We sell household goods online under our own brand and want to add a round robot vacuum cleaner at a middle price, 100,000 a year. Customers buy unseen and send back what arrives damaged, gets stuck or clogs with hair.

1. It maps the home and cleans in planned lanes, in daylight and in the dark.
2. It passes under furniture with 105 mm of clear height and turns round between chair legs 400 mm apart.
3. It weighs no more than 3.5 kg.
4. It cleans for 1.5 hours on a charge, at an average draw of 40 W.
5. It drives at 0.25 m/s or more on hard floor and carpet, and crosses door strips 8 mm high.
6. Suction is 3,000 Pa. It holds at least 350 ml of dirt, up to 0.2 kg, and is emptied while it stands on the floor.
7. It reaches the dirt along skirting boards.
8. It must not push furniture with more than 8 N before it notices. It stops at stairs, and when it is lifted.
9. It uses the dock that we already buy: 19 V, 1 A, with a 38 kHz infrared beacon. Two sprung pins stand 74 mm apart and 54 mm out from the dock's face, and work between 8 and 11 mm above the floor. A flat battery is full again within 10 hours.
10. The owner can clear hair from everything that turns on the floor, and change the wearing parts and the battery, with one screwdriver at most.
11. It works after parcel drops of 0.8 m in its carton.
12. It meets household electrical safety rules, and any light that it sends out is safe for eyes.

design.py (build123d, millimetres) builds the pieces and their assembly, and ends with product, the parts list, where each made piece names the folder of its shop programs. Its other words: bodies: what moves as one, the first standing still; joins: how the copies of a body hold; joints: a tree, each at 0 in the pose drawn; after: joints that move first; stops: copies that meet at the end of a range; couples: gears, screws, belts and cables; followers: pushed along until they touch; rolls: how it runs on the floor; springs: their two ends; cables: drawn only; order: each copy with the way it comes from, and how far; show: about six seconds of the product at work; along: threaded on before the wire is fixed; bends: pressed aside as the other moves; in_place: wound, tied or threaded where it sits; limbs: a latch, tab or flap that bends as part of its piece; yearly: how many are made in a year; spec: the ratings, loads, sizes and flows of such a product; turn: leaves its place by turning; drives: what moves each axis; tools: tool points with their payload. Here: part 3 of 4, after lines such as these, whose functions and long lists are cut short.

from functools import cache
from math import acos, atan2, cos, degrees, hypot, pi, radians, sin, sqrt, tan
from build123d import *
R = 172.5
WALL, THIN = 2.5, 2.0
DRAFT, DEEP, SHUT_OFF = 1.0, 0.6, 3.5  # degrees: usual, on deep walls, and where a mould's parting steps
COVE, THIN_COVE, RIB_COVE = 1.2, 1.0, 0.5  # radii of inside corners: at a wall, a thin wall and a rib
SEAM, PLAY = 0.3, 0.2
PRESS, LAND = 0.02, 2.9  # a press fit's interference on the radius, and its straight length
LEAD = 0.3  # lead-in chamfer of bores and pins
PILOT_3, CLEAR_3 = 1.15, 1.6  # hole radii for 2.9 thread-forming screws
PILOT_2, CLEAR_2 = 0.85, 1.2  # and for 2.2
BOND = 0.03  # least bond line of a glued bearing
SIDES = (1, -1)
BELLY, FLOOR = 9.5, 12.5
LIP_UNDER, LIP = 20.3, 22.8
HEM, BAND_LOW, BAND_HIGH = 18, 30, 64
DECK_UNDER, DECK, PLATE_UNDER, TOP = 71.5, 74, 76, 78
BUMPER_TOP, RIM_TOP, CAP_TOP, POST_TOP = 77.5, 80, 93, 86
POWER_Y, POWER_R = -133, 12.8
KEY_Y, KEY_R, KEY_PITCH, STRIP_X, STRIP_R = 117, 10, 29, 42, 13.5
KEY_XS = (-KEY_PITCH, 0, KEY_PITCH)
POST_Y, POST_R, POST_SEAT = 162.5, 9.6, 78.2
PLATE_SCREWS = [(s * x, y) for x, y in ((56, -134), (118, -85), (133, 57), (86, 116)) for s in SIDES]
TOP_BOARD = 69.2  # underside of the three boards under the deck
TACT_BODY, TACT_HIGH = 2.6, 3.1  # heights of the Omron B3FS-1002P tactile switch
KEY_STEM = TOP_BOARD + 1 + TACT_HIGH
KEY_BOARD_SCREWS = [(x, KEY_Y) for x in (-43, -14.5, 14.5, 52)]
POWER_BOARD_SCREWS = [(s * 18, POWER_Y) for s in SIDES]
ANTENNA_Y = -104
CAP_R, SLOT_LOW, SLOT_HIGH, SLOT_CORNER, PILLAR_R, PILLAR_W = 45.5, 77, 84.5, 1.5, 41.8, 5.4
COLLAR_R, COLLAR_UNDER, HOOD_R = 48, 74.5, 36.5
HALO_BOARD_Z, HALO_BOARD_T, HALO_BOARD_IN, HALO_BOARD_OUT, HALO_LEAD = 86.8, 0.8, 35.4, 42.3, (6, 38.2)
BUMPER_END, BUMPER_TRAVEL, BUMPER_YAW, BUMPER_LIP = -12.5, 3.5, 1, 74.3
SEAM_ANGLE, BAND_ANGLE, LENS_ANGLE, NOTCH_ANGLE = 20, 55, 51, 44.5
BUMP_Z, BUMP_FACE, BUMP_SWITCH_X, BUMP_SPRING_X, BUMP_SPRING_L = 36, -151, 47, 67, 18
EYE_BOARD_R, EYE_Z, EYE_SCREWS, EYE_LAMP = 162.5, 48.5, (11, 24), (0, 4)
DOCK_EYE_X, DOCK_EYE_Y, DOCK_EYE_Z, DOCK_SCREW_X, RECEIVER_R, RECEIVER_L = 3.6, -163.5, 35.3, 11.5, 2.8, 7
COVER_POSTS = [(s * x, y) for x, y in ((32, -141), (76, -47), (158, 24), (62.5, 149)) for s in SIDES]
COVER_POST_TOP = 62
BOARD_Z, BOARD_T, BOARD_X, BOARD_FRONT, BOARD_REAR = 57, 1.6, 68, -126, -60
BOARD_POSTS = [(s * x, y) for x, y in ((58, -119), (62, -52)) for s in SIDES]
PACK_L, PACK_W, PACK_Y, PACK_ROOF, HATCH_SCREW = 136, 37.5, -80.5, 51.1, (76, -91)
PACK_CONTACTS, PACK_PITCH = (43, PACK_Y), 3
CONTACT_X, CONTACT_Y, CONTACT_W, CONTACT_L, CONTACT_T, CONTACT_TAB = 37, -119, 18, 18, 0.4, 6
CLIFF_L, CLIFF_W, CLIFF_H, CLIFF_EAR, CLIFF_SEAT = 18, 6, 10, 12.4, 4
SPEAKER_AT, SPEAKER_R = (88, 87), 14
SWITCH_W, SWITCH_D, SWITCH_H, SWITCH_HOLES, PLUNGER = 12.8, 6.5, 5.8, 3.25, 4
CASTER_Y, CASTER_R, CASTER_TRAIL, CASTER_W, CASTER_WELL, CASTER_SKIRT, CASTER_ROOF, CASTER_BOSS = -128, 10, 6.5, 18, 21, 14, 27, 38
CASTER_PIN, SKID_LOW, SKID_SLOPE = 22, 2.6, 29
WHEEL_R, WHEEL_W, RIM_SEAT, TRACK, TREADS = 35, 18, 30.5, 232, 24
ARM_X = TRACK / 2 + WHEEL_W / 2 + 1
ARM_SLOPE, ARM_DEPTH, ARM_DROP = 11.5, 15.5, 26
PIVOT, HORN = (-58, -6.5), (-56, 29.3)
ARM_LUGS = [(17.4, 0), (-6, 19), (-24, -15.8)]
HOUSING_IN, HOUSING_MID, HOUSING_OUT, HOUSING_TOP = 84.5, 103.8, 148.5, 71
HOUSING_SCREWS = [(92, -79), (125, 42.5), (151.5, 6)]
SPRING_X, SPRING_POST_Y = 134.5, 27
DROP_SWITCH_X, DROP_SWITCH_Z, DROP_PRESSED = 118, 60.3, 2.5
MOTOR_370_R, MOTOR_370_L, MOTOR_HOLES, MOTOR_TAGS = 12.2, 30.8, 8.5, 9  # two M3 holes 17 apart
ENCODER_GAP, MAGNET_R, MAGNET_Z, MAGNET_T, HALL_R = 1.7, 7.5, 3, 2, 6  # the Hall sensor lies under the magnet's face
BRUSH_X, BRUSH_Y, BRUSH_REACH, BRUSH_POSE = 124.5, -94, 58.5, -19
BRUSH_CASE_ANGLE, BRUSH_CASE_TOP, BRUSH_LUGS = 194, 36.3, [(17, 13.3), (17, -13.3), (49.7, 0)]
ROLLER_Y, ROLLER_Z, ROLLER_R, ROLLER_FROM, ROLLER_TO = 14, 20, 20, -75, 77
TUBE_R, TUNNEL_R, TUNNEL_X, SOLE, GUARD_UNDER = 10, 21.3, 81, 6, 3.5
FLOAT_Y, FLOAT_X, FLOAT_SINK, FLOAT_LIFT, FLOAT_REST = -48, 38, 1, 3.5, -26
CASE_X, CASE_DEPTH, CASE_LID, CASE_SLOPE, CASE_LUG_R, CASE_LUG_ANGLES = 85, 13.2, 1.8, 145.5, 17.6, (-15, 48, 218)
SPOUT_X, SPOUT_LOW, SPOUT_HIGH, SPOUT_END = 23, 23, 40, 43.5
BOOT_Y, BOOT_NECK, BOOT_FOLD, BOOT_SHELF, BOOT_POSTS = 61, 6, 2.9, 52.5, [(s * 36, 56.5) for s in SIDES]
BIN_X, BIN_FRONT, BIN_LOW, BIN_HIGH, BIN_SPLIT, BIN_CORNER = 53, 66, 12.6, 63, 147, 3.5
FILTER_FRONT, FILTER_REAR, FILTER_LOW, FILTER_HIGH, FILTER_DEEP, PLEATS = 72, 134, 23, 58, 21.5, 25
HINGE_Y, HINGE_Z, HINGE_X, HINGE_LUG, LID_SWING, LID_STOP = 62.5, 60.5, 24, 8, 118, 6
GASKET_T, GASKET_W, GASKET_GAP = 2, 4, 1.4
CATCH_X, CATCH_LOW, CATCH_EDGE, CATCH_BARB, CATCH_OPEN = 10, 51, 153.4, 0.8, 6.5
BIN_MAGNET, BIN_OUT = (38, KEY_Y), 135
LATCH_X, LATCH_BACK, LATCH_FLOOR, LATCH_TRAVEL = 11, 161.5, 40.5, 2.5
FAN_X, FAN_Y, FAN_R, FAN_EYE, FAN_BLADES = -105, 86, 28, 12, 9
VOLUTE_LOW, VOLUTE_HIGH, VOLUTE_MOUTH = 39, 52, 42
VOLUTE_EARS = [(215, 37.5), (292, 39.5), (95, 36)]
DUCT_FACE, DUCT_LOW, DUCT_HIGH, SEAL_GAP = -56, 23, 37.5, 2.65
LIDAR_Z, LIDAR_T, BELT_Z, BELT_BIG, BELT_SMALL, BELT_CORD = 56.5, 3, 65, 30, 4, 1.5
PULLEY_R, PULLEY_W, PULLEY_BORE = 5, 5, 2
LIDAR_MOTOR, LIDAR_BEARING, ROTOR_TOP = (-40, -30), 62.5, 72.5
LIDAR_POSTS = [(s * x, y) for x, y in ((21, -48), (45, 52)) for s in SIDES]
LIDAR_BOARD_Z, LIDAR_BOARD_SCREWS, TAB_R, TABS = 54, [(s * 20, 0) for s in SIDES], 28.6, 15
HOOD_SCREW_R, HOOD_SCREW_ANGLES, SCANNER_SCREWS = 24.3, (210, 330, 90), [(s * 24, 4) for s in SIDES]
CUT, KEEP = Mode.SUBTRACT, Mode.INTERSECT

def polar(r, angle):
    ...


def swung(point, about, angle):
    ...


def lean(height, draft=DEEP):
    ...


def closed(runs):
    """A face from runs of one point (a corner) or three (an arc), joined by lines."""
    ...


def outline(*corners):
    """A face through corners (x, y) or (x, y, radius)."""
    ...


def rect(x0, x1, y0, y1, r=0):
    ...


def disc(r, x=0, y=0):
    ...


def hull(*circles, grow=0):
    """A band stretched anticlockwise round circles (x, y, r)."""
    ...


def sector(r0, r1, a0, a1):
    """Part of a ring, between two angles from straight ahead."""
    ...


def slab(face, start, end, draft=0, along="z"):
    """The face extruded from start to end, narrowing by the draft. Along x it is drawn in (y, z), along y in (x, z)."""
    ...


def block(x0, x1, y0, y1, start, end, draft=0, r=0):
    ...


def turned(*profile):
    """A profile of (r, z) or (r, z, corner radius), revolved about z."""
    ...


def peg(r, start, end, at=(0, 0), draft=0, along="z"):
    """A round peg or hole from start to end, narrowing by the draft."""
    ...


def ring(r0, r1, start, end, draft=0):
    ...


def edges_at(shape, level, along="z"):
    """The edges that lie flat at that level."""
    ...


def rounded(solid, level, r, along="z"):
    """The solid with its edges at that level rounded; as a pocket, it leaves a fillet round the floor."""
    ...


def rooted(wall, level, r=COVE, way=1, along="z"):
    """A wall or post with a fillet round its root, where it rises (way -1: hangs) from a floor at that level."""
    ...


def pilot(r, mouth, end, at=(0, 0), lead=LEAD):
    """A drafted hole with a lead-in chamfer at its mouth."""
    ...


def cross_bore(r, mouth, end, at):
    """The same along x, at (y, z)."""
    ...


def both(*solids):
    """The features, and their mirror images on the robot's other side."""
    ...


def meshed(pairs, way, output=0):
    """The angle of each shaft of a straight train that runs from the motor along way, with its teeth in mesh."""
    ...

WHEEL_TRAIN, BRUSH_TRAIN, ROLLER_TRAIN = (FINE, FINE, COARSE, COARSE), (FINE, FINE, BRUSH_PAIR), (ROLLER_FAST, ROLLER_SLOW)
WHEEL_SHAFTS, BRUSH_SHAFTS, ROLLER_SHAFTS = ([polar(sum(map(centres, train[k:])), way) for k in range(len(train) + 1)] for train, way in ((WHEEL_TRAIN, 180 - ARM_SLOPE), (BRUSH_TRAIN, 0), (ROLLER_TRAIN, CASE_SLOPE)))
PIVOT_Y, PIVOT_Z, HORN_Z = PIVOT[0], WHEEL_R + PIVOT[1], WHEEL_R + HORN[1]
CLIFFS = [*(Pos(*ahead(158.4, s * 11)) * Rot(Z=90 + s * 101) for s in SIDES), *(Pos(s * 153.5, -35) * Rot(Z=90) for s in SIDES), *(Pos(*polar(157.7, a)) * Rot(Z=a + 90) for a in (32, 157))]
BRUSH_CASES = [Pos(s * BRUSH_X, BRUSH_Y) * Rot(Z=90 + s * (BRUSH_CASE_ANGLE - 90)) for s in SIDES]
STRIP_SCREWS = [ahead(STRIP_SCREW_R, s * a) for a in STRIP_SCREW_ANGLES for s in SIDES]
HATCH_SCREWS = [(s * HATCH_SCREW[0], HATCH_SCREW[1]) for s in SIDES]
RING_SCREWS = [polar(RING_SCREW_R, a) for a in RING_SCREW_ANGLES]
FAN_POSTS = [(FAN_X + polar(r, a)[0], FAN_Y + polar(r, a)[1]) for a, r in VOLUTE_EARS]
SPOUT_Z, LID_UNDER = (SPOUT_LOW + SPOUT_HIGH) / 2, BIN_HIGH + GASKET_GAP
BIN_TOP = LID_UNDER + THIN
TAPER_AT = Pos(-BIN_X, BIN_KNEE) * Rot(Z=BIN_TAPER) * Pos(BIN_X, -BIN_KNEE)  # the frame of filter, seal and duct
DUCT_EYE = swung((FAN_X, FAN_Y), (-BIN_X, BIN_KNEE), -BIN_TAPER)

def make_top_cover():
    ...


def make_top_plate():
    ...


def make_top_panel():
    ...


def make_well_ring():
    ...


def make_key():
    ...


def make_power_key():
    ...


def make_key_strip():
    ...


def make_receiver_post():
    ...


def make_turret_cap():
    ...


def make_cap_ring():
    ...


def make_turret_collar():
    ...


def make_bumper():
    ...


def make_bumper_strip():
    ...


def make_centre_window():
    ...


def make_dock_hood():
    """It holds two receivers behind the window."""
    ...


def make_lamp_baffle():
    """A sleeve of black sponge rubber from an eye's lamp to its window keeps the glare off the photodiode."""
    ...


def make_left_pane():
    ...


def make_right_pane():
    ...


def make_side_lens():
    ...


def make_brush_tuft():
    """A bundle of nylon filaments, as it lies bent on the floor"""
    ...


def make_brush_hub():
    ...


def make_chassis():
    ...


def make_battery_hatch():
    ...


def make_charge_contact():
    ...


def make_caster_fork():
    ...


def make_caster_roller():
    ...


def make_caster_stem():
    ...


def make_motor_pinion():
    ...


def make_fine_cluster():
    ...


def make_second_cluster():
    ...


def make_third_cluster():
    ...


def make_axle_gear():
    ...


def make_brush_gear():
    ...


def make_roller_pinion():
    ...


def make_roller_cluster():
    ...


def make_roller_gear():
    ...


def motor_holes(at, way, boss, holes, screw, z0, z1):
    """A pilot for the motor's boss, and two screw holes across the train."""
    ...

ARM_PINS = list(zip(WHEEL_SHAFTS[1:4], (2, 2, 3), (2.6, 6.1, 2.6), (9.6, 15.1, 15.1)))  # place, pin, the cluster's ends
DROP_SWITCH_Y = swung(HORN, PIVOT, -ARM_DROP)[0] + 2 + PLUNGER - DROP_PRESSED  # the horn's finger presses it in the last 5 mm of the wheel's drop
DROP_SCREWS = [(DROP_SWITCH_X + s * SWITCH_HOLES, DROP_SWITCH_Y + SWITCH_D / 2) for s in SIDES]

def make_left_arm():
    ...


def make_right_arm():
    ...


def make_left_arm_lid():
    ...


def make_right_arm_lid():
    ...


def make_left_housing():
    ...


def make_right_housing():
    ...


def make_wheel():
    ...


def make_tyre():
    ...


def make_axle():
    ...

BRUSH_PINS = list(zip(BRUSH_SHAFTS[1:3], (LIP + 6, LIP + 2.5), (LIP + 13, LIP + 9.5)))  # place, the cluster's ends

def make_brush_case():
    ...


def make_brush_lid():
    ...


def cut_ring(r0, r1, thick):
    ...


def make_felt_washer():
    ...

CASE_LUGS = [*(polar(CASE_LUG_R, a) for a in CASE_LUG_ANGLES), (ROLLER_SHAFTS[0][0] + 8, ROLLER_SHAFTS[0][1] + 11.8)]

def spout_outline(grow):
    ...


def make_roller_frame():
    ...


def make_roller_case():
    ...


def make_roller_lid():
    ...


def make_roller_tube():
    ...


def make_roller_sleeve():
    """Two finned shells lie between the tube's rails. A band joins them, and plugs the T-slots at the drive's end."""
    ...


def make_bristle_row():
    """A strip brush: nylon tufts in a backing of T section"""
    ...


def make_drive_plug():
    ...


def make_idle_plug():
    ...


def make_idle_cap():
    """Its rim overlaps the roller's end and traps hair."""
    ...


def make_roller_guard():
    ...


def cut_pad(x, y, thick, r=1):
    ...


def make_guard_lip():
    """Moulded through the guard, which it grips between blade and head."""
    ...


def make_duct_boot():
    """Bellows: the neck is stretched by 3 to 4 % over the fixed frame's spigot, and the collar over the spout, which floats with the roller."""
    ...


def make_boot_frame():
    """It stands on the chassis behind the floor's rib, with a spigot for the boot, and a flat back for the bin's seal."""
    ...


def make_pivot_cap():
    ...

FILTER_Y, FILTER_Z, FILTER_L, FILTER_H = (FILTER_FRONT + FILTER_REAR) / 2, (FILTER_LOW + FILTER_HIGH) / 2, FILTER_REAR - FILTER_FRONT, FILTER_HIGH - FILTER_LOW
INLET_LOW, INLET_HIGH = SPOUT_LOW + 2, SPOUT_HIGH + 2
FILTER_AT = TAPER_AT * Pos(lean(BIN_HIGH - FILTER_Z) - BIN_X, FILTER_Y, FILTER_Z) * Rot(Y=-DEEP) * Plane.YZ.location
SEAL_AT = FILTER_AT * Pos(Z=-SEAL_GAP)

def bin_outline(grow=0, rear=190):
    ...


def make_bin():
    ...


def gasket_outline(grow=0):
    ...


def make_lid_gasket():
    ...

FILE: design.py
def catch_taper():
    return block(-CATCH_X, CATCH_X, 140, 160, BIN_TOP, CATCH_LOW - 1, SHUT_OFF)


def make_bin_lid():
    stop = HINGE_Z - LID_STOP
    tail_y, tail_z = swung((BIN_FRONT + lean(BIN_HIGH - stop), stop), (HINGE_Y, HINGE_Z), -LID_SWING)
    inner, outer = HINGE_LUG / 2 + 0.15, HINGE_LUG
    with BuildPart() as lid:
        add(slab(outline((-BIN_X, BIN_FRONT, BIN_CORNER), (BIN_X, BIN_FRONT, BIN_CORNER), (BIN_X, BIN_SPLIT - PLAY), (-BIN_X, BIN_SPLIT - PLAY)), LID_UNDER, BIN_TOP))
        add(slab(gasket_outline(-GASKET_W - SEAM), LID_UNDER, LID_UNDER - 4, DRAFT) - slab(gasket_outline(-GASKET_W - 1.8), LID_UNDER, LID_UNDER - 4, -DRAFT))  # stiffens the lid, and places the gasket
        add(peg(4.6, LID_UNDER, LID_UNDER - 1.6, BIN_MAGNET))
        add(peg(3.05, BIN_TOP, LID_UNDER, BIN_MAGNET), mode=CUT)
        # Each pin is held in two knuckles. Their tails, and the bar that joins them, stop the open lid against the bin
        knuckle = outline((HINGE_Y + 3.2, BIN_TOP), (tail_y - 0.1, BIN_TOP), (tail_y, tail_z), (HINGE_Y + 3, HINGE_Z - 4.9, 3))
        add(both(*(slab(knuckle, HINGE_X - 10, HINGE_X + 10, 0, "x") & block(HINGE_X + s * inner, HINGE_X + s * outer, 50, 80, BIN_TOP, 50, DEEP) for s in SIDES)))
        bar = outline((BIN_FRONT + 1, BIN_TOP), (tail_y - 0.1, BIN_TOP), (tail_y, tail_z), (tail_y + 1.8, tail_z), (tail_y + 1.9, LID_UNDER), (BIN_FRONT + 1, LID_UNDER))
        add(slab(bar, -40, 40, 0, "x") & block(-HINGE_X - outer, HINGE_X + outer, 50, 80, BIN_TOP, 50, DEEP))
        add(both(cross_bore(1 - PRESS, HINGE_X + outer, HINGE_X - outer - 1, (HINGE_Y, HINGE_Z))), mode=CUT)
        # The catch is a U spring: its barb hooks under the fixed top, and a fingertip pushes its free leg forward
        y, edge = BIN_SPLIT, CATCH_EDGE
        barb = [(edge - 0.3, BIN_HIGH - 2.4), (edge + CATCH_BARB, BIN_HIGH - 0.4), (edge + CATCH_BARB, BIN_HIGH), (edge - 0.1, BIN_HIGH)]
        spring = outline((y - 1, BIN_TOP), (y - 1, LID_UNDER), (y + 0.3, LID_UNDER), (y + 0.7, CATCH_LOW, 2.2), (edge - 0.8, CATCH_LOW, 2.2), *barb, (edge - 0.2, BIN_TOP), (edge - 1.5, BIN_TOP), (edge - 2.15, CATCH_LOW + 1.4, 1), (y + 2.05, CATCH_LOW + 1.4, 1), (y + 1.7, BIN_TOP))
        add(slab(spring, -CATCH_X - 1, CATCH_X + 1, 0, "x") & catch_taper())
    return lid.part


def make_bin_top():
    low, high = BIN_HIGH, BIN_HIGH + THIN
    with BuildPart() as top:
        add(slab((bin_outline() & rect(-60, 60, BIN_SPLIT, 190)).face(), low, BIN_TOP, DEEP))
        add(peg(R - 2.3, BIN_TOP, high), mode=CUT)  # the rim that stays fills the opening in the cover
        add(both(block(CATCH_X + 2.6, BIN_X - THIN - 0.1, BIN_SPLIT - GASKET_W - PLAY, BIN_SPLIT + 2, low, low - 1.5)))  # ledges for the gasket
        add([block(-CATCH_X - 0.6, CATCH_X + 0.6, BIN_SPLIT - 1, CATCH_EDGE, high, low), block(-6, 6, BIN_SPLIT, LATCH_BACK - 2.5, high, low, r=3)], mode=CUT)  # for the catch, and for a fingertip behind it
        add(block(-6.3, 6.3, LATCH_BACK + 1.7, LATCH_BACK + 8.1, BIN_TOP, low), mode=CUT)
    return top.part


def make_bin_latch():
    low, back, nose = LATCH_FLOOR + LATCH_TRAVEL, LATCH_BACK + 0.3, BIN_TOP + 2.4
    with BuildPart() as latch:
        add([slab(rect(-LATCH_X - 1.9, LATCH_X + 1.9, low, BIN_HIGH), back + 6.5, back, DEEP, "y"), slab(rect(-LATCH_X + 0.1, LATCH_X - 0.1, low, BIN_HIGH), back + 6.5, R - 0.9, DEEP, "y")])
        add(slab(outline((back + 1.7, BIN_HIGH - 1), (back + 1.7, BIN_TOP + 0.3), (back + 6.5, nose), (back + 7.6, nose), (back + 7.6, BIN_HIGH - 1)), -6, 6, 0, "x"))
        # Spring channel, three cores, and the thumb's hollow
        add([slab(rect(-2.8, 2.8, low - 1, BIN_HIGH - 5, 0.5), back, back + 5.8, DEEP, "y"), slab(rect(-4.3, 4.3, BIN_HIGH - 3.4, BIN_TOP - 1.2, 0.5), back, back + 5.8, DEEP, "y")], mode=CUT)
        add(both(slab(rect(4.4, LATCH_X + 0.2, low + 1.7, BIN_HIGH - 5, 0.5), back, back + 5.8, DEEP, "y")), mode=CUT)
        add(slab(rect(-LATCH_X + 2, LATCH_X - 2, low + 3, BIN_HIGH - 2.5, 3), R, back + 7.5, 15, "y"), mode=CUT)
    return latch.part


def make_filter_frame():
    """Soft, so that its rim seals and grips in the bin's window. A ramp inside the rim leads the duct's seal on to it."""
    x, y, grid = FILTER_L / 2, FILTER_H / 2, FILTER_DEEP - 1.3
    with BuildPart() as frame:
        add([block(-x - 0.3, x + 0.3, -y - 0.3, y + 0.3, THIN, 0, r=2.3), block(-x - 1.5, x + 1.5, -y - 1.5, y + 1.5, THIN, THIN + 1.5, r=3), block(-x + 0.1, x - 0.1, -y + 0.1, y - 0.1, THIN + 1.5, FILTER_DEEP, DEEP, 2)])
        add([block(-x + 1.5, x - 1.5, -y + 1.5, y - 1.5, 0, grid, DEEP, 0.5), block(-x + 0.5, x - 0.5, -y + 0.5, y - 0.5, 0, 1.2, 45, 1.5)], mode=CUT)
        with GridLocations(FILTER_L / 3 - 1, 1, 3, 1):
            add(block(1.3 - x / 3, x / 3 - 1.3, -y + 3, y - 3, grid, FILTER_DEEP, r=1), mode=CUT)
    return frame.part


def make_inlet_seal():
    """It sticks round the bin's inlet, and the boot's frame squeezes it by a quarter to a third."""
    with BuildPart() as seal:
        add(slab((spout_outline(BOOT_NECK + 3) - spout_outline(BOOT_NECK - 1.5)).moved(Pos(0, -SPOUT_Z)), 0, 4))
    return seal.part


def make_inlet_flap():
    return cut_pad(2 * SPOUT_X + 4, INLET_HIGH - INLET_LOW + 9, 0.5, 2)


# ---------------------------------------------------------------- blower
def make_inlet_duct():
    """Drawn square, and turned with the bin's wall. Behind the filter's whole length it narrows as a funnel to the blower's eye."""
    back, step, end = DUCT_FACE - THIN, DUCT_FACE - 12, DUCT_EYE[0] - 19
    funnel = lambda wall: slab(outline((0, 0), (0, 200), (step + 2, 200), (step + 2, FILTER_REAR + THIN - 0.3 - wall), (end, DUCT_EYE[1] + 19.3 - wall), (end, 0)), 0, 80)
    with BuildPart() as duct:
        front, rear, low, high = FILTER_FRONT - 4.8, FILTER_REAR + 5.2, FILTER_LOW - 6, FILTER_HIGH + 4.8
        add(slab(outline((front, low, 2), (rear, low, 8), (rear, high, 2), (front, high, 2)), DUCT_FACE + 1, back, 0, "x"))
        add(TAPER_AT.inverse() * SEAL_AT * block(-50, 50, -50, 50, 0, 5), mode=CUT)  # the flange leans as the bin's wall does, and squeezes the seal evenly
        chamber = rect(FILTER_FRONT - THIN, FILTER_REAR + THIN, DUCT_LOW - THIN, FILTER_HIGH + THIN, 4)
        add(rooted(slab(chamber, back, step, DRAFT, "x"), back, THIN_COVE, -1, "x"))
        throat = slab(rect(FILTER_FRONT - THIN + 0.3, FILTER_REAR + 1.4, DUCT_LOW, DUCT_HIGH, 1.5), DUCT_FACE, end, DEEP, "x")
        add([throat & funnel(0), rooted(throat, step, THIN_COVE, -1, "x") & slab(chamber, back, step - THIN_COVE, DRAFT, "x") & funnel(0)])
        way = slab(rect(FILTER_FRONT + 0.2, FILTER_REAR - 0.4, DUCT_LOW + 1.8, DUCT_HIGH - 1.8), DUCT_FACE, end + THIN, DEEP, "x") & funnel(THIN)
        add([rounded(slab(rect(FILTER_FRONT, FILTER_REAR, FILTER_LOW, FILTER_HIGH, 2), DUCT_FACE + 1, step + THIN, DRAFT, "x"), step + THIN, THIN_COVE, "x"), way.fillet(THIN_COVE, way.edges() - edges_at(way, DUCT_FACE, "x"))], mode=CUT)
        add(peg(FAN_EYE + 1.3, DUCT_HIGH, DUCT_HIGH - 2.8, DUCT_EYE), mode=CUT)
    return duct.part


def make_bin_seal():
    with BuildPart() as seal:
        with BuildSketch():
            RectangleRounded(FILTER_L + 9, FILTER_H + 8.6, 4)
            RectangleRounded(FILTER_L, FILTER_H, 2, mode=CUT)
        extrude(amount=4)
    return seal.part


def make_blower_seal():
    return cut_ring(FAN_EYE + 1.4, FAN_EYE + 6, 3)


def make_exhaust_foam():
    """It lines the deck over the outlet, to deaden the noise."""
    return cut_pad(25, 15, 10)


def make_battery_pad():
    return cut_pad(30, 16, 3)


def spiral(grow):
    """Three arcs of growing radius, and the outlet."""
    arc = lambda x, y, r, *angles: [Vector(x, y) + Vector(*polar(r + grow, a)) for a in angles]
    first = arc(0, -0.7, 30, 66 + 2.4 * grow, 120, 180)
    return closed([first, arc(1.6, -0.7, 31.6, 180, 225, 270), arc(1.6, 0.9, 33.2, 270, 315, 360), [(34.8 + grow, VOLUTE_MOUTH + (0 if grow else 5))], [(first[0].X, VOLUTE_MOUTH + (0 if grow else 5))]])


def volute_ears(start, end):
    return [slab(hull((*polar(r, a), 3.6), (*polar(r - 6, a), 5)) - spiral(1), start, end) for a, r in VOLUTE_EARS]


def short_of_mouth():
    """The room up to the outlet's end, which leans for the mould's parting."""
    return block(-60, 60, -60, VOLUTE_MOUTH, VOLUTE_HIGH, DUCT_LOW, SHUT_OFF)


def make_volute():
    floor, scroll = VOLUTE_LOW + THIN, spiral(0)
    scroll = scroll.fillet_2d(THIN_COVE, scroll.vertices().sort_by(Axis.Y)[-3:-2])  # the tongue
    with BuildPart() as volute:
        add([slab(spiral(THIN), VOLUTE_HIGH, VOLUTE_LOW, DEEP) & short_of_mouth(), *volute_ears(VOLUTE_HIGH, VOLUTE_HIGH - THIN), rooted(peg(FAN_EYE + 1.2, VOLUTE_LOW, DUCT_HIGH - 2, draft=DRAFT), VOLUTE_LOW, RIB_COVE, -1)])
        add([rounded(slab(scroll, VOLUTE_HIGH, floor, DEEP), floor, THIN_COVE), peg(FAN_EYE, floor, DUCT_HIGH - 2, draft=DRAFT), *(peg(CLEAR_3, VOLUTE_HIGH, VOLUTE_HIGH - THIN, polar(r, a)) for a, r in VOLUTE_EARS)], mode=CUT)
    return volute.part


FAN_MOTOR_SCREWS, FAN_MOTOR_Z = [polar(18.5, a) for a in (30, 150, 270)], VOLUTE_HIGH + 6


def make_volute_lid():
    top = VOLUTE_HIGH + THIN
    with BuildPart() as lid:
        add([slab(spiral(THIN), VOLUTE_HIGH, top), *volute_ears(VOLUTE_HIGH, top), *(peg(2.4, top, FAN_MOTOR_Z, at, DRAFT) for at in FAN_MOTOR_SCREWS)])
        add([peg(6.05, top, VOLUTE_HIGH), *(pilot(PILOT_2, FAN_MOTOR_Z, VOLUTE_HIGH, at) for at in FAN_MOTOR_SCREWS), *(peg(CLEAR_3, top, VOLUTE_HIGH, polar(r, a)) for a, r in VOLUTE_EARS)], mode=CUT)
    return lid.part


def make_impeller():
    back, tips = VOLUTE_HIGH - 2.4, VOLUTE_LOW + THIN + 0.6
    blade = [(9.5, 0), (19, -36), (FAN_R - 0.5, -56)]
    with BuildPart() as impeller:
        add(turned((1.5 - PRESS, back + 1.6 - LEAD), (1.5 - PRESS + LEAD, back + 1.6), (FAN_R, back + 1.6), (FAN_R, back), (5.5, back), (3.4, back - 2), (3.3, tips + 2), (1.5 - PRESS, tips + 2)))
        with PolarLocations(0, FAN_BLADES):
            add(rooted(slab(closed([[polar(r, a + 55 / r) for r, a in blade], [polar(r, a - 55 / r) for r, a in blade[::-1]]]), back, tips, DEEP), back, RIB_COVE, -1) & peg(FAN_R, back, tips))
    return impeller.part


# ---------------------------------------------------------------- lidar
LIDAR_WAY = degrees(atan2(LIDAR_MOTOR[1], LIDAR_MOTOR[0]))
HOOD_SCREWS = [polar(HOOD_SCREW_R, a) for a in HOOD_SCREW_ANGLES]
LASER_Z, LASER_X = 81, 14


def make_lidar_base():
    top, crown = LIDAR_Z + LIDAR_T, LIDAR_BEARING + 7
    rest = ROLLER_Z + TUNNEL_R + THIN + (ROLLER_Y - FLOAT_Y) * sin(radians(FLOAT_LIFT))
    with BuildPart() as base:
        add([peg(47, LIDAR_Z, top), slab(hull((*LIDAR_MOTOR, 12), (0, 0, 25)), LIDAR_Z, top), *(slab(hull((x, y, 4.2), (x / 2, y / 2, 13)), LIDAR_Z, top) for x, y in LIDAR_POSTS)])
        add([ring(34.2, 35.6, top, top + 2.5, DRAFT), turned((0, top), (14.3, top), (14.2, LIDAR_BEARING), (12.5 - BOND, LIDAR_BEARING), (12.4, crown - 0.4), (12.1, crown), (0, crown))])  # 6805 seat
        add([peg(10.8, LIDAR_Z, crown - THIN, draft=DRAFT), peg(3, crown, crown - THIN), block(-2.3, 2.3, -TAB_R - 4.3, -TAB_R + 4.3, top, LIDAR_Z), *(peg(CLEAR_3, top, LIDAR_Z, at) for at in LIDAR_POSTS)], mode=CUT)
        with PolarLocations(PILLAR_R, 4):
            add(peg(4, top, COLLAR_UNDER, draft=DEEP))
            add([peg(2.55, LIDAR_Z, COLLAR_UNDER - THIN, draft=DEEP), peg(CLEAR_2, COLLAR_UNDER, COLLAR_UNDER - THIN)], mode=CUT)
        with Locations(*LIDAR_BOARD_SCREWS):
            add([peg(2.3, LIDAR_Z, LIDAR_BOARD_Z + 1), peg(2.3, top, top + 1.5)])
            add(pilot(PILOT_2, LIDAR_BOARD_Z + 1, top + 1.5), mode=CUT)
        add(both(peg(1.8, LIDAR_Z, rest, (34, ROLLER_Y - 0.1), DRAFT)))  # upper stops of the roller frame
        add(block(-1.6, 3.6, -1.6, 1.6, top, LIDAR_Z, r=0.5).moved(Pos(*HALO_LEAD)), mode=CUT)  # passes the plug of the cap's lamp board
        add(motor_holes(LIDAR_MOTOR, LIDAR_WAY, 3.1, 6, 2, LIDAR_Z, top), mode=CUT)
    return base.part


def belt_groove(pitch, rim):
    """A 90 degree groove in which the round belt lies at that radius."""
    apex = pitch - BELT_CORD / 2 * sqrt(2)
    return [(rim, BELT_Z - (rim - apex)), (apex, BELT_Z), (rim, BELT_Z + rim - apex)]


def make_lidar_rotor():
    crown, deck, rim = LIDAR_BEARING + 7, ROTOR_TOP - THIN, BELT_BIG + 0.6
    lower, apex, upper = belt_groove(BELT_BIG, rim)
    with BuildPart() as rotor:
        add(turned((15.5, ROTOR_TOP), (15.5, crown + 0.8), (16.9, crown + 0.8), (17, crown), (18.5 + BOND, crown), (18.65, LIDAR_BEARING + 0.3), (18.9, LIDAR_BEARING), (20.4, LIDAR_BEARING), (20.55, deck, THIN_COVE), (27.4, deck, THIN_COVE), (27.55, LIDAR_BEARING), (rim, LIDAR_BEARING), lower, (*apex, RIB_COVE), upper, (rim - 0.1, ROTOR_TOP)))  # 6805 seat
        # Tabs for the slotted sensor: their leading edges are evenly spaced, and the first is half as long, to mark zero
        half = 90 / TABS
        add([slab(sector(TAB_R - 0.7, TAB_R + 0.7, -half if k else 0, half), LIDAR_BEARING, LIDAR_BEARING - 2.3).rotate(Axis.Z, 360 * k / TABS) for k in range(TABS)])
        add([peg(CLEAR_2, ROTOR_TOP, deck, at) for at in (*HOOD_SCREWS, *SCANNER_SCREWS)], mode=CUT)
    return rotor.part


def make_lidar_hood():
    top, shoulder, crown = CAP_TOP - 3.4, HALO_BOARD_Z - 0.8, HALO_BOARD_IN - 0.9  # it steps in under the cap's lamp board
    with BuildPart() as hood:
        add(turned((0, top), (crown - 0.1, top, 1.5), (crown, shoulder), (HOOD_R - 0.3, shoulder - 0.3), (HOOD_R, ROTOR_TOP - 2), (HOOD_R - 1.6, ROTOR_TOP - 2), (HOOD_R - 1.9, shoulder - 1.6), (crown - 1.6, shoulder - 1.4), (crown - 1.7, top - 1.6, 0.6), (0, top - 1.6)))
        with Locations(*HOOD_SCREWS):
            add(peg(2.4, top - 1.6, ROTOR_TOP, draft=DEEP))
            add([pilot(PILOT_2, ROTOR_TOP, ROTOR_TOP + 7), peg(1.3, top, ROTOR_TOP + 8.5, draft=DEEP)], mode=CUT)
        add(both(peg(3.8, 25, 40, (LASER_X, LASER_Z), 0, "y")), mode=CUT)
    return hood.part


def make_lidar_pulley():
    low, high = BELT_Z - PULLEY_W / 2, BELT_Z + PULLEY_W / 2
    with BuildPart() as pulley:
        add(turned((PULLEY_BORE / 2, low), (PULLEY_R, low), *belt_groove(BELT_SMALL, PULLEY_R), (PULLEY_R, high), (PULLEY_BORE / 2, high)))
    return pulley.part


# ---------------------------------------------------------------- springs and boards
# The wheel spring is close wound, with a full loop at each end. Both its lengths count between peg and post, without what the loops reach round them.
WHEEL_SPRING = dict(wire=0.8, outer=7, active_coils=56, free_length=49, fitted_length=SPRING_POST_Y - HORN[0] - 1.95, initial_tension=2.5, ends="hooks")
BUMPER_SPRING = dict(wire=0.45, outer=6, active_coils=9, free_length=23, fitted_length=BUMP_SPRING_L, ends="closed")
LATCH_SPRING = dict(wire=0.5, outer=5, active_coils=10, free_length=22, fitted_length=BIN_HIGH - 5 - LATCH_FLOOR, ends="closed")


def coil(wire, outer, fitted_length, **_):
    """The room that a coil spring fills as fitted, without its hooks"""
    return cut_ring(outer / 2 - wire, outer / 2, fitted_length)


def make_wheel_spring():
    return coil(**WHEEL_SPRING)

def make_bumper_spring():
    return coil(**BUMPER_SPRING)


def make_latch_spring():
    return coil(**LATCH_SPRING)


def bare_board(face, thick, holes, r=CLEAR_2):
    with BuildPart() as board:
        add(slab(face, 0, thick))
        for at in holes:
            add(peg(r, 0, thick, at), mode=CUT)
    return board.part


def make_main_board():
    half = [(BOARD_X - 6, BOARD_FRONT), (BOARD_X, BOARD_FRONT + 6), (BOARD_X, BOARD_REAR + 13), (BOARD_X - 13, BOARD_REAR + 13), (BOARD_X - 13, BOARD_REAR)]
    return bare_board(outline(*((x, y, 2) for x, y in half), *((-x, y, 2) for x, y in half[::-1])), BOARD_T, BOARD_POSTS, CLEAR_3)


def make_key_board():
    return bare_board(rect(-48, 76, KEY_Y - 8, KEY_Y + 8, 2), 1, KEY_BOARD_SCREWS)


def make_power_board():
    return bare_board(rect(-22, 22, POWER_Y - 14, POWER_Y + 6, 2), 1, POWER_BOARD_SCREWS)


def make_ring_board():
    return bare_board(disc(63) - disc(49.5), 1, RING_SCREWS)


def make_lidar_board():
    return bare_board(hull((0, 0, 25), (0, -TAB_R, 7)), 1, LIDAR_BOARD_SCREWS)


def make_halo_board():
    return bare_board(disc(HALO_BOARD_OUT) - [disc(HALO_BOARD_IN), *(disc(2.65, *polar(PILLAR_R, 90 * k)) for k in range(4))], HALO_BOARD_T, [])


def make_encoder_board():
    return bare_board(hull((0, 0, MOTOR_370_R), (0, 10, 6.6)) - disc(3.5), 1, [(s * MOTOR_TAGS, 0) for s in SIDES], 1)


def make_eye_board():
    return bare_board(rect(-EYE_SCREWS[1] - 3.5, 6.5, -8, 8, 1.5), 1, [(-x, 0) for x in EYE_SCREWS])


# ---------------------------------------------------------------- bought parts
def pan_screw(d, length, head, high, pointed):
    with BuildPart() as screw:
        tip = [(0.1 * d, -length), (d / 2, 0.8 * d - length)] if pointed else [(0.38 * d, -length), (d / 2, 0.12 * d - length)]
        add(turned((0, -length), *tip, (d / 2, 0), (head / 2, 0), (head / 2, 0.55 * high), (0.32 * head, high), (0, high)))
        add([block(-a, a, -b, b, high, 0.45 * high) for a, b in ((0.26 * head, 0.06 * head), (0.06 * head, 0.26 * head))], mode=CUT)
    return screw.part


def dowel(d, length):
    """Plain, without its knurl"""
    with BuildPart() as pin:
        Cylinder(d / 2, length, align=(Align.CENTER, Align.CENTER, Align.MIN))
        chamfer(pin.edges().filter_by(GeomType.CIRCLE), LEAD)
    return pin.part


def motor_case(r, length, boss, shaft, holes, screw):
    """The front face lies at z = 0 and the can below it, with two tapped holes and two terminals."""
    with BuildPart() as can:
        add(turned((shaft / 2 + 0.03, 1.5), (boss, 1.5), (boss, 0), (r, 0, 1), (r, -length, 0.5), (3.2, -length), (3.2, -length - 1.5), (shaft / 2 + 0.03, -length - 1.5)))
        add([peg(0.9, -length, -length - 3.2, (s * MOTOR_TAGS, 0)) for s in SIDES])
        add([peg(screw / 2, 0, -4, (0, s * holes)) for s in SIDES], mode=CUT)
    return can.part


def motor_shaft(d, front, back):
    """Plain, without its knurl"""
    with BuildPart() as shaft:
        add(turned((0, front), (d / 2 - LEAD, front), (d / 2, front - LEAD), (d / 2, LEAD - back), (d / 2 - LEAD, -back), (0, -back)))
    return shaft.part


def fan_motor():
    with BuildPart() as motor:
        add(turned((1.53, -6), (6, -6), (6, 0), (15, 0), (15, 10.5, 1), (1.53, 10.5)))
        add(slab(hull(*((*at, 3.2) for at in FAN_MOTOR_SCREWS)) - disc(6), 0, 1))
        add([peg(CLEAR_2, 0, 1, at) for at in FAN_MOTOR_SCREWS], mode=CUT)
    return motor.part


def switch_body():
    """The plunger leaves the face y = 0 toward -y."""
    with BuildPart() as switch:
        add(block(-SWITCH_W / 2, SWITCH_W / 2, 0, SWITCH_D, -SWITCH_H / 2, SWITCH_H / 2, r=0.4))
        add([slab(rect(s * 4.5 - 0.45, s * 4.5 + 0.45, -0.2, 0.2), SWITCH_D, SWITCH_D + 2.5, 0, "y") for s in SIDES])
        add([peg(1.15, 0, 5.6, (0, 0), 0, "y"), *(peg(1.05, -SWITCH_H, SWITCH_H, (s * SWITCH_HOLES, SWITCH_D / 2)) for s in SIDES)], mode=CUT)
    return switch.part


def switch_plunger():
    with BuildPart() as plunger:
        add(turned((0, PLUNGER), (1.1, PLUNGER, 0.5), (1.1, BUMPER_TRAVEL - 5.5), (0, BUMPER_TRAVEL - 5.5)).moved(Rot(X=90)))
    return plunger.part


def tact_body():
    with BuildPart() as tact:
        add(block(-3, 3, -3, 3, 0, TACT_BODY, r=0.5))
        add(peg(1.55, TACT_BODY, 0.5), mode=CUT)
    return tact.part


def solid_round(r, start, end):
    with BuildPart() as part:
        add(peg(r, start, end))
    return part.part


def battery():
    with BuildPart() as pack:
        add(slab(rect(-PACK_W / 2, PACK_W / 2, 0, PACK_W, 9.3), -PACK_L / 2, PACK_L / 2, 0, "x"))
        fillet(pack.faces().filter_by(Axis.X).edges(), 1)  # the shrink wrap rounds its ends
    return pack.part


def pack_contacts():
    """It snaps into the pocket's roof, from z = 0 up; three sprung pins bear on the pack's pads."""
    barb = [(8.5, -1.2), (8.5, 0), (7, 0), (7, THIN + 0.05), (7.5, THIN + 0.05), (6.8, 4.3)]
    with BuildPart() as contacts:
        add(slab(outline(*barb, *((-x, z) for x, z in barb[::-1])), -4, 4, 0, "y"))
        add([peg(1, -1.2, BELLY + THIN + PACK_W - PACK_ROOF, (t * PACK_PITCH, 0)) for t in (1, 0, -1)])
    return contacts.part


def cliff_sensor():
    with BuildPart() as sensor:
        add(block(-CLIFF_L / 2, CLIFF_L / 2, -CLIFF_W / 2, CLIFF_W / 2, 0, CLIFF_H))
        add([peg(1.5, 0, -1.2, (s * 3.8, 0), 15) for s in SIDES])
        add(block(0, CLIFF_EAR + 2.6, -2.6, 2.6, CLIFF_SEAT, CLIFF_SEAT + 1.5, r=1))
        add(peg(CLEAR_2, CLIFF_SEAT, CLIFF_SEAT + 1.5, (CLIFF_EAR, 0)), mode=CUT)
    return sensor.part


def speaker():
    with BuildPart() as unit:
        add(turned((0, 1), (11.5, 0.8), (12, 0), (SPEAKER_R, 0), (SPEAKER_R, 2.5), (8, 3.2), (8, 5.5), (0, 5.5)))
    return unit.part


def scanner():
    with BuildPart() as unit:
        add([block(-27.5, 27.5, -8, 14, ROTOR_TOP, ROTOR_TOP + 4, r=2), block(-21, 21, -8, 14, ROTOR_TOP + 4, LASER_Z + 5.5, r=2)])
        add(both(peg(4, 14, 28, (LASER_X, LASER_Z), 0, "y")))
        add([peg(1, ROTOR_TOP, ROTOR_TOP + 3.8, at) for at in SCANNER_SCREWS], mode=CUT)
    return unit.part


def slot_sensor():
    with BuildPart() as sensor:
        add(block(-2, 2, -4, 4, 0, 7.1))
        add(block(-2, 2, -1.3, 1.3, 4.8, 7.1), mode=CUT)
    return sensor.part


def lidar_belt():
    with BuildPart() as belt:
        path = hull((0, 0, BELT_BIG), (*LIDAR_MOTOR, BELT_SMALL)).outer_wire()
        add(Solid.sweep(disc(BELT_CORD / 2).moved(Plane(path @ 0, z_dir=path % 0).location), path))
    return belt.part


def pleats():
    """Fifty flanks of 19 x 31.5: 0.03 square metres of paper."""
    x, t, low, high = FILTER_L / 2 - 1.85, 0.25, 1.2, FILTER_DEEP - 1.3
    folds = [(-x + x * k / PLEATS, k % 2) for k in range(2 * PLEATS + 1)]
    over = [p for u, crest in folds for p in ([(u - t, high), (u + t, high)] if crest else [(u, low + t)])]
    under = [p for u, crest in folds for p in ([(u, high - t)] if crest else [(u - t, low), (u + t, low)])]
    with BuildPart() as paper:
        add(slab(outline(*over, *under[::-1]), 1.68 - FILTER_H / 2, FILTER_H / 2 - 1.68, 0, "y"))
    return paper.part


def e_clip():
    with BuildPart() as clip:
        add(ring(2, 4.5, 0, 0.7))
        add(slab(outline((0, 1.7), (5, 2.2), (5, -2.2), (0, -1.7)), 0, 0.7), mode=CUT)
    return clip.part


# ---------------------------------------------------------------- places
FLIP, ALONG_X, ALONG_Y = Rot(X=180), Plane.YZ.location, Rot(X=-90)


def on_arm(side, at=(0, 0), z=0, turn=0):
    return Plane((side * ARM_X, 0, WHEEL_R), x_dir=(0, side, 0), z_dir=(side, 0, 0)).location * Pos(side * at[0], at[1], z) * Rot(Z=turn)


def on_case(at=(0, 0), z=0, turn=0):
    return Pos(CASE_X, ROLLER_Y, ROLLER_Z) * ALONG_X * Pos(*at, z) * Rot(Z=turn)


def wheel_gear(side, k, z):
    turn = meshed(WHEEL_TRAIN, -ARM_SLOPE)[k]
    return on_arm(side, WHEEL_SHAFTS[k], z, turn if side > 0 else 180 - turn)


def brush_gear(side, k, z):
    return BRUSH_CASES[side < 0] * Pos(*BRUSH_SHAFTS[k], z) * Rot(Z=meshed(BRUSH_TRAIN, 180, side * (BRUSH_POSE - BRUSH_CASE_ANGLE))[k])


def roller_gear(k, z):
    return on_case(ROLLER_SHAFTS[k], z, meshed(ROLLER_TRAIN, CASE_SLOPE - 180)[k])


ROLLER_AT, FAN_AT, CASTER_AT = on_case(z=-CASE_X), Pos(FAN_X, FAN_Y), Pos(0, CASTER_Y)
WHEEL_MOTORS = [on_arm(s, WHEEL_SHAFTS[0], 0, -s * ARM_SLOPE) for s in SIDES]
BRUSH_MOTORS = [case * Pos(*BRUSH_SHAFTS[0], BRUSH_CASE_TOP + THIN) * FLIP for case in BRUSH_CASES]
ROLLER_MOTOR, LIDAR_MOTOR_AT = on_case(ROLLER_SHAFTS[0], 0, CASE_SLOPE), Pos(*LIDAR_MOTOR, LIDAR_Z) * Rot(Z=LIDAR_WAY)
HUBS = [brush_gear(s, 3, 0) for s in SIDES]
ENCODERS = [motor * Pos(Z=-MOTOR_370_L - ENCODER_GAP) * Rot(Y=180) for motor in WHEEL_MOTORS]
EYE_ANGLES = (0, LENS_ANGLE, -LENS_ANGLE)
EYES = [Rot(Z=angle) * Pos(0, 1 - EYE_BOARD_R, EYE_Z) * Plane.XZ.location * Rot(Z=180 * (angle < 0)) for angle in EYE_ANGLES]
DOCK_EYES = [Pos(s * DOCK_EYE_X, DOCK_EYE_Y, DOCK_EYE_Z) * Plane.XZ.location for s in SIDES]
BUMP_SWITCHES = [Pos(s * BUMP_SWITCH_X, BUMP_FACE + PLUNGER, BUMP_Z) for s in SIDES]
DROP_SWITCHES = [Pos(s * DROP_SWITCH_X, DROP_SWITCH_Y, DROP_SWITCH_Z) for s in SIDES]
KEYS = [*((x, KEY_Y) for x in KEY_XS), (0, POWER_Y)]
FLAP_Z = (INLET_LOW + INLET_HIGH) / 2 + 2
FLAP_AT = Pos(0, BIN_FRONT + THIN + 0.5 + lean(BIN_HIGH - FLAP_Z), FLAP_Z) * Rot(X=90 + DEEP)
ARM_BEARINGS = [on_arm(s, z=z) for s in SIDES for z in (-3, -11)]
WHEEL_SPRING_Y = SPRING_POST_Y - WHEEL_SPRING["fitted_length"]


def down(places, z):
    return [Pos(*at, z) for at in places]


def up(places, z):
    return [Pos(*at, z) * FLIP for at in places]


def across(motor, holes, wall=THIN):
    return [motor * Pos(0, s * holes, wall) for s in SIDES]


# Screws and pins by their job: the piece, and its places (the left side's first). Machine screws carry a locking patch.
FASTENERS = {
    "cover": ("Screw 2.9x9.5", up(COVER_POSTS, COVER_POST_TOP - WALL)),
    "housing": ("Screw 2.9x9.5", up([(s * x, y) for s in SIDES for x, y in HOUSING_SCREWS], LIP_UNDER)),
    "main board": ("Screw 2.9x9.5", down(BOARD_POSTS, BOARD_Z + BOARD_T)),
    "lidar": ("Screw 2.9x9.5", down(LIDAR_POSTS, LIDAR_Z + LIDAR_T)),
    "boot": ("Screw 2.9x9.5", down(BOOT_POSTS, BOOT_SHELF + THIN)),
    "blower": ("Screw 2.9x13", down(FAN_POSTS, VOLUTE_HIGH + THIN)),
    "plate": ("Screw 2.2x6.5", up(PLATE_SCREWS, DECK_UNDER - THIN)),
    "top boards": ("Screw 2.2x6.5", up([*KEY_BOARD_SCREWS, *POWER_BOARD_SCREWS, *RING_SCREWS], TOP_BOARD)),
    "eyes": ("Screw 2.2x6.5", [eye * at for eye in EYES for at in up([(-x, 0) for x in EYE_SCREWS], 0)]),
    "dock hood": ("Screw 2.2x6.5", [Pos(s * DOCK_SCREW_X, THIN - EYE_BOARD_R, DOCK_EYE_Z) * ALONG_Y for s in SIDES]),
    "arm lid": ("Screw 2.2x6.5", [on_arm(s, at, ARM_DEPTH + THIN) for s in SIDES for at in ARM_LUGS]),
    "brush lid": ("Screw 2.2x6.5", [case * at for case in BRUSH_CASES for at in down(BRUSH_LUGS, BRUSH_CASE_TOP + THIN)]),
    "roller lid": ("Screw 2.2x6.5", [on_case(CASE_LUGS[3], CASE_DEPTH + CASE_LID)]),
    "cliff": ("Screw 2.2x6.5", [at * Pos(CLIFF_EAR, 0, LIP + CLIFF_SEAT + 1.5) for at in CLIFFS]),
    "pivot cap": ("Screw 2.2x6.5", down([(s * (FLOAT_X + 4.5), FLOAT_Y + t * 5.5) for s in SIDES for t in SIDES], ROLLER_Z + 1.6 + THIN)),
    "fan motor": ("Screw 2.2x6.5", [FAN_AT * at for at in down(FAN_MOTOR_SCREWS, FAN_MOTOR_Z + 1)]),
    "hood": ("Screw 2.2x6.5", up(HOOD_SCREWS, ROTOR_TOP - THIN)),
    "lidar board": ("Screw 2.2x6.5", up(LIDAR_BOARD_SCREWS, LIDAR_BOARD_Z)),
    "pillar": ("Screw 2.2x13", up([polar(PILLAR_R, 90 * k) for k in range(4)], COLLAR_UNDER - THIN)),
    "strip": ("Screw 2.2x9.5", up(STRIP_SCREWS, BAND_LOW - THIN)),
    "drop switch": ("Screw 2x10", up([(s * x, y) for s in SIDES for x, y in DROP_SCREWS], DROP_SWITCH_Z - SWITCH_H / 2)),
    "brush case": ("Screw 2.2x9.5", [case * at for case in BRUSH_CASES for at in up(BRUSH_LUGS[:2], LIP_UNDER)]),
    "hub": ("Screw 2.2x9.5", [hub * up([(0, 0)], 6.5)[0] for hub in HUBS]),
    "hatch": ("Screw 2.2x9.5", up(HATCH_SCREWS, FLOOR + 0.1)),
    "bump switch": ("Screw 2x10", [switch * at for switch in BUMP_SWITCHES for at in down([(s * SWITCH_HOLES, SWITCH_D / 2) for s in SIDES], SWITCH_H / 2)]),
    "roller case": ("Screw 2x19", [on_case(at, CASE_DEPTH + CASE_LID) for at in CASE_LUGS[:3]]),
    "wheel motor": ("Screw M3x5", [at for motor in WHEEL_MOTORS for at in across(motor, MOTOR_HOLES)]),
    "roller motor": ("Screw M2.5x5", across(ROLLER_MOTOR, 8)),
    "brush motor": ("Screw M2x5", [at for motor in BRUSH_MOTORS for at in across(motor, 7.5)]),
    "lidar motor": ("Screw M2x5", across(LIDAR_MOTOR_AT, 6, LIDAR_T)),
    "scanner": ("Screw M2x5", up(SCANNER_SCREWS, ROTOR_TOP - THIN)),
    "fine shafts": ("Pin 2x18", [on_arm(s, at) for s in SIDES for at in WHEEL_SHAFTS[1:3]]),
    "coarse shaft": ("Pin 3x18", [on_arm(s, WHEEL_SHAFTS[3]) for s in SIDES]),
    "pivot": ("Pin 4x65", [on_arm(s, PIVOT, HOUSING_IN - 0.5 - ARM_X) for s in SIDES]),
    "brush shafts": ("Pin 2x15", [case * Pos(*at, LIP) for case in BRUSH_CASES for at in BRUSH_SHAFTS[1:3]]),
    "roller shaft": ("Pin 3x16", [on_case(ROLLER_SHAFTS[1])]),
    "idle shaft": ("Pin 3x14", [ROLLER_AT * Pos(Z=ROLLER_FROM - 9)]),
    "float": ("Pin 3x10", [Pos(s * (FLOAT_X + 3) - 5, FLOAT_Y, ROLLER_Z) * ALONG_X for s in SIDES]),
    "caster": ("Pin 3x22", [CASTER_AT * Pos(-CASTER_PIN / 2, CASTER_TRAIL, CASTER_R) * ALONG_X]),
    "hinge": ("Pin 2x16", [Pos(s * HINGE_X - HINGE_LUG, HINGE_Y, HINGE_Z) * ALONG_X for s in SIDES]),
}
HEADS = {"2.9": (5.5, 2.4), "2.2": (4.2, 1.8), "2": (3.6, 1.5), "M3": (5.6, 2.4), "M2.5": (5, 2.1), "M2": (4, 1.6)}


def fitted(piece):
    """Every copy of a screw or pin, in its place."""
    kind, size = piece.split()
    d, length = size.split("x")
    shape = dowel(float(d), float(length)) if kind == "Pin" else pan_screw(float(d.lstrip("M")), float(length), *HEADS[d], d in ("2.2", "2.9"))
    return [at * shape for name, places in FASTENERS.values() if name == piece for at in places]


def named(job, side=0):
    """The names of the copies that do a job, or of those on one side."""
    piece, places = FASTENERS[job]
    first = sum(len(p) for name, p in list(FASTENERS.values())[: list(FASTENERS).index(job)] if name == piece)
    names = [f"{piece}-{first + k + 1}" for k in range(len(places))]
    return {0: names, 1: names[: len(names) // 2], -1: names[len(names) // 2 :]}[side]


def copies(shape, places):
    return [at * shape for at in places]


if __name__ == "__main__":
    assembly = Compound(children=[
        Pos() * make_chassis(),  # Chassis-1
        Pos() * make_top_cover(),  # Top cover-1
        Pos() * make_top_plate(),  # Top plate-1
        Pos() * make_top_panel(),  # Top panel-1
        Pos() * make_well_ring(),  # Well ring-1
        *copies(make_key(), down(KEYS[:3], 0)),  # Key
        Pos(*KEYS[3]) * make_power_key(),  # Power key-1
        Pos() * make_key_strip(),  # Key strip-1
        *copies(tact_body(), down(KEYS, TOP_BOARD + 1)),  # Key switch
        *copies(solid_round(1.5, -1.8, 0), down(KEYS, KEY_STEM)),  # Key switch stem
        Pos(0, POST_Y) * make_receiver_post(),  # Receiver post-1
        *copies(solid_round(RECEIVER_R, -RECEIVER_L, 0), [Pos(0, POST_Y, POST_TOP - 1.6), *DOCK_EYES]),  # Dock receiver
        Pos() * make_dock_hood(),  # Dock hood-1
        *copies(make_lamp_baffle(), [eye * Pos(*EYE_LAMP, 1) for eye in EYES]),  # Lamp baffle
        Pos(0, ANTENNA_Y, DECK_UNDER - 0.3) * cut_pad(40, 12, 0.3),  # Antenna-1
        Pos() * make_turret_cap(),  # Turret cap-1
        Pos() * make_cap_ring(),  # Cap ring-1
        Pos() * make_turret_collar(),  # Turret collar-1
        Pos() * make_bumper(),  # Bumper-1
        Pos() * make_bumper_strip(),  # Bumper strip-1
        Pos() * make_centre_window(),  # Centre window-1
        Rot(Z=LENS_ANGLE) * make_left_pane(),  # Left pane-1
        Rot(Z=-LENS_ANGLE) * make_right_pane(),  # Right pane-1
        *copies(make_side_lens(), [Rot(Z=s * LENS_ANGLE) for s in SIDES]),  # Side lens
        *copies(make_bumper_spring(), [Pos(s * BUMP_SPRING_X, BUMP_FACE, BUMP_Z) * ALONG_Y for s in SIDES]),  # Bumper spring
        *copies(switch_body(), [*BUMP_SWITCHES, *DROP_SWITCHES]),  # Switch
        *copies(switch_plunger(), [*BUMP_SWITCHES, *DROP_SWITCHES]),  # Switch plunger
        *copies(cliff_sensor(), [at * Pos(Z=LIP) for at in CLIFFS]),  # Cliff sensor
        Pos(*SPEAKER_AT, FLOOR) * speaker(),  # Speaker-1
        Pos(0, PACK_Y, BELLY + THIN) * battery(),  # Battery-1
        Pos(*PACK_CONTACTS, PACK_ROOF) * pack_contacts(),  # Pack contacts-1
        *copies(make_battery_pad(), down([(s * 17.5, PACK_Y) for s in SIDES], PACK_ROOF - 3)),  # Battery pad
        Pos() * make_battery_hatch(),  # Battery hatch-1
        *copies(make_charge_contact(), down([(s * CONTACT_X, CONTACT_Y) for s in SIDES], BELLY)),  # Charge contact
        CASTER_AT * make_caster_fork(),  # Caster fork-1
        CASTER_AT * Pos(0, CASTER_TRAIL, CASTER_R) * ALONG_X * make_caster_roller(),  # Caster roller-1
        CASTER_AT * make_caster_stem(),  # Caster stem-1
        CASTER_AT * Pos(Z=CASTER_BOSS + 0.125) * e_clip(),  # Caster clip-1
        Pos() * make_left_housing(),  # Left housing-1
        Pos() * make_right_housing(),  # Right housing-1
        on_arm(1) * make_left_arm(),  # Left arm-1
        on_arm(-1) * make_right_arm(),  # Right arm-1
        on_arm(1) * make_left_arm_lid(),  # Left arm lid-1
        on_arm(-1) * make_right_arm_lid(),  # Right arm lid-1
        *copies(motor_case(MOTOR_370_R, MOTOR_370_L, 3.2, 2, MOTOR_HOLES, 3), WHEEL_MOTORS),  # Wheel motor
        *copies(motor_shaft(2, 6, MOTOR_370_L + ENCODER_GAP + MAGNET_Z + MAGNET_T), WHEEL_MOTORS),  # Wheel motor shaft
        *copies(make_encoder_board(), ENCODERS),  # Encoder board
        *copies(cut_ring(1 - PRESS / 2, MAGNET_R, MAGNET_T), [at * Pos(Z=MAGNET_Z) for at in ENCODERS]),  # Encoder magnet
        *copies(make_motor_pinion(), [*(wheel_gear(s, 0, 2.4) for s in SIDES), *(brush_gear(s, 0, LIP + 9.6) for s in SIDES)]),  # Motor pinion
        *copies(make_fine_cluster(), [*(wheel_gear(s, 1, ARM_PINS[0][2]) for s in SIDES), *(brush_gear(s, k + 1, pin[2]) * FLIP for s in SIDES for k, pin in enumerate(BRUSH_PINS))]),  # Fine cluster
        *copies(make_second_cluster(), [wheel_gear(s, 2, ARM_PINS[1][2]) for s in SIDES]),  # Second cluster
        *copies(make_third_cluster(), [wheel_gear(s, 3, ARM_PINS[2][3]) * FLIP for s in SIDES]),  # Third cluster
        *copies(make_axle_gear(), [wheel_gear(s, 4, 0) for s in SIDES]),  # Axle gear
        *copies(make_axle(), [wheel_gear(s, 4, 0) for s in SIDES]),  # Axle
        *copies(cut_ring(3, 4.1, 5), ARM_BEARINGS),  # Axle bearing inner
        *copies(cut_ring(4.15, 6.5, 5), ARM_BEARINGS),  # Axle bearing outer
        *copies(make_wheel(), [on_arm(s) for s in SIDES]),  # Wheel
        *copies(make_tyre(), [on_arm(s) for s in SIDES]),  # Tyre
        *copies(make_wheel_spring(), [Pos(s * SPRING_X, WHEEL_SPRING_Y, HORN_Z) * ALONG_Y for s in SIDES]),  # Wheel spring
        *copies(make_brush_case(), BRUSH_CASES),  # Brush case
        *copies(make_brush_lid(), BRUSH_CASES),  # Brush lid
        *copies(motor_case(12.2, 27, 3.2, 2, 7.5, 2), BRUSH_MOTORS),  # Brush motor
        *copies(motor_shaft(2, 5.9, 28.5), BRUSH_MOTORS),  # Brush motor shaft
        *copies(make_brush_gear(), HUBS),  # Brush gear
        *copies(cut_ring(3, 4.5, 6), [case * Pos(Z=LIP - 4) for case in BRUSH_CASES]),  # Brush bush
        *copies(make_felt_washer(), [hub * Pos(Z=14.8) for hub in HUBS]),  # Felt washer
        *copies(make_brush_hub(), [Pos(s * BRUSH_X, BRUSH_Y) * Rot(Z=90 + s * (BRUSH_POSE - 90)) for s in SIDES]),  # Brush hub
        *copies(make_brush_tuft(), [Pos(s * BRUSH_X, BRUSH_Y) * Rot(Z=90 + s * (BRUSH_POSE - 90) + 120 * k) for s in SIDES for k in range(3)]),  # Brush tuft
        Pos() * make_roller_frame(),  # Roller frame-1
        on_case() * make_roller_case(),  # Roller case-1
        on_case() * make_roller_lid(),  # Roller lid-1
        ROLLER_MOTOR * motor_case(13.85, 38, 5, 2.3, 8, 2.5),  # Roller motor-1
        ROLLER_MOTOR * motor_shaft(2.3, 12.7, 39.5),  # Roller motor shaft-1
        roller_gear(0, 8.3) * make_roller_pinion(),  # Roller pinion-1
        roller_gear(1, CASE_DEPTH - 0.6) * FLIP * make_roller_cluster(),  # Roller cluster-1
        roller_gear(2, 0) * make_roller_gear(),  # Roller gear-1
        on_case(z=-3) * cut_ring(6, 7.45, 5),  # Roller bearing inner-1
        on_case(z=-3) * cut_ring(7.5, 10.5, 5),  # Roller bearing outer-1
        ROLLER_AT * make_roller_tube(),  # Roller tube-1
        ROLLER_AT * make_roller_sleeve(),  # Roller sleeve-1
        *copies(make_bristle_row(), [ROLLER_AT * Rot(Z=a) for a in (0, 180)]),  # Bristle row
        ROLLER_AT * Pos(Z=ROLLER_TO) * make_drive_plug(),  # Drive plug-1
        ROLLER_AT * Pos(Z=ROLLER_FROM) * FLIP * make_idle_plug(),  # Idle plug-1
        ROLLER_AT * Pos(Z=0.6 - TUNNEL_X) * make_idle_cap(),  # Idle cap-1
        ROLLER_AT * Pos(Z=-1.4 - TUNNEL_X) * cut_ring(1.52, 4, 4),  # Idle bush-1
        Pos() * make_roller_guard(),  # Roller guard-1
        Pos() * make_guard_lip(),  # Guard lip-1
        Pos() * make_duct_boot(),  # Duct boot-1
        Pos() * make_boot_frame(),  # Boot frame-1
        *copies(make_pivot_cap(), down([(s * (FLOAT_X + 4.5), FLOAT_Y) for s in SIDES], ROLLER_Z + 1.6)),  # Pivot cap
        Pos() * make_bin(),  # Bin-1
        Pos() * make_bin_lid(),  # Bin lid-1
        Pos(Z=LID_UNDER - GASKET_T) * make_lid_gasket(),  # Lid gasket-1
        Pos(*BIN_MAGNET) * solid_round(3, LID_UNDER, BIN_TOP),  # Bin magnet-1
        Pos() * make_bin_top(),  # Bin top-1
        Pos() * make_bin_latch(),  # Bin latch-1
        Pos(0, LATCH_BACK + 3.3, LATCH_FLOOR) * make_latch_spring(),  # Latch spring-1
        FILTER_AT * make_filter_frame(),  # Filter frame-1
        FILTER_AT * pleats(),  # Filter paper-1
        FILTER_AT * Pos(Z=FILTER_DEEP) * cut_pad(FILTER_L - 1, FILTER_H - 1, 0.4),  # Filter mesh-1
        FLAP_AT * make_inlet_flap(),  # Inlet flap-1
        Pos(0, BIN_FRONT + lean(BIN_HIGH - SPOUT_Z), SPOUT_Z) * Rot(X=90 + DEEP) * make_inlet_seal(),  # Inlet seal-1
        TAPER_AT * make_inlet_duct(),  # Inlet duct-1
        SEAL_AT * make_bin_seal(),  # Bin seal-1
        FAN_AT * Pos(Z=VOLUTE_LOW - 3) * make_blower_seal(),  # Blower seal-1
        FAN_AT * make_volute(),  # Volute-1
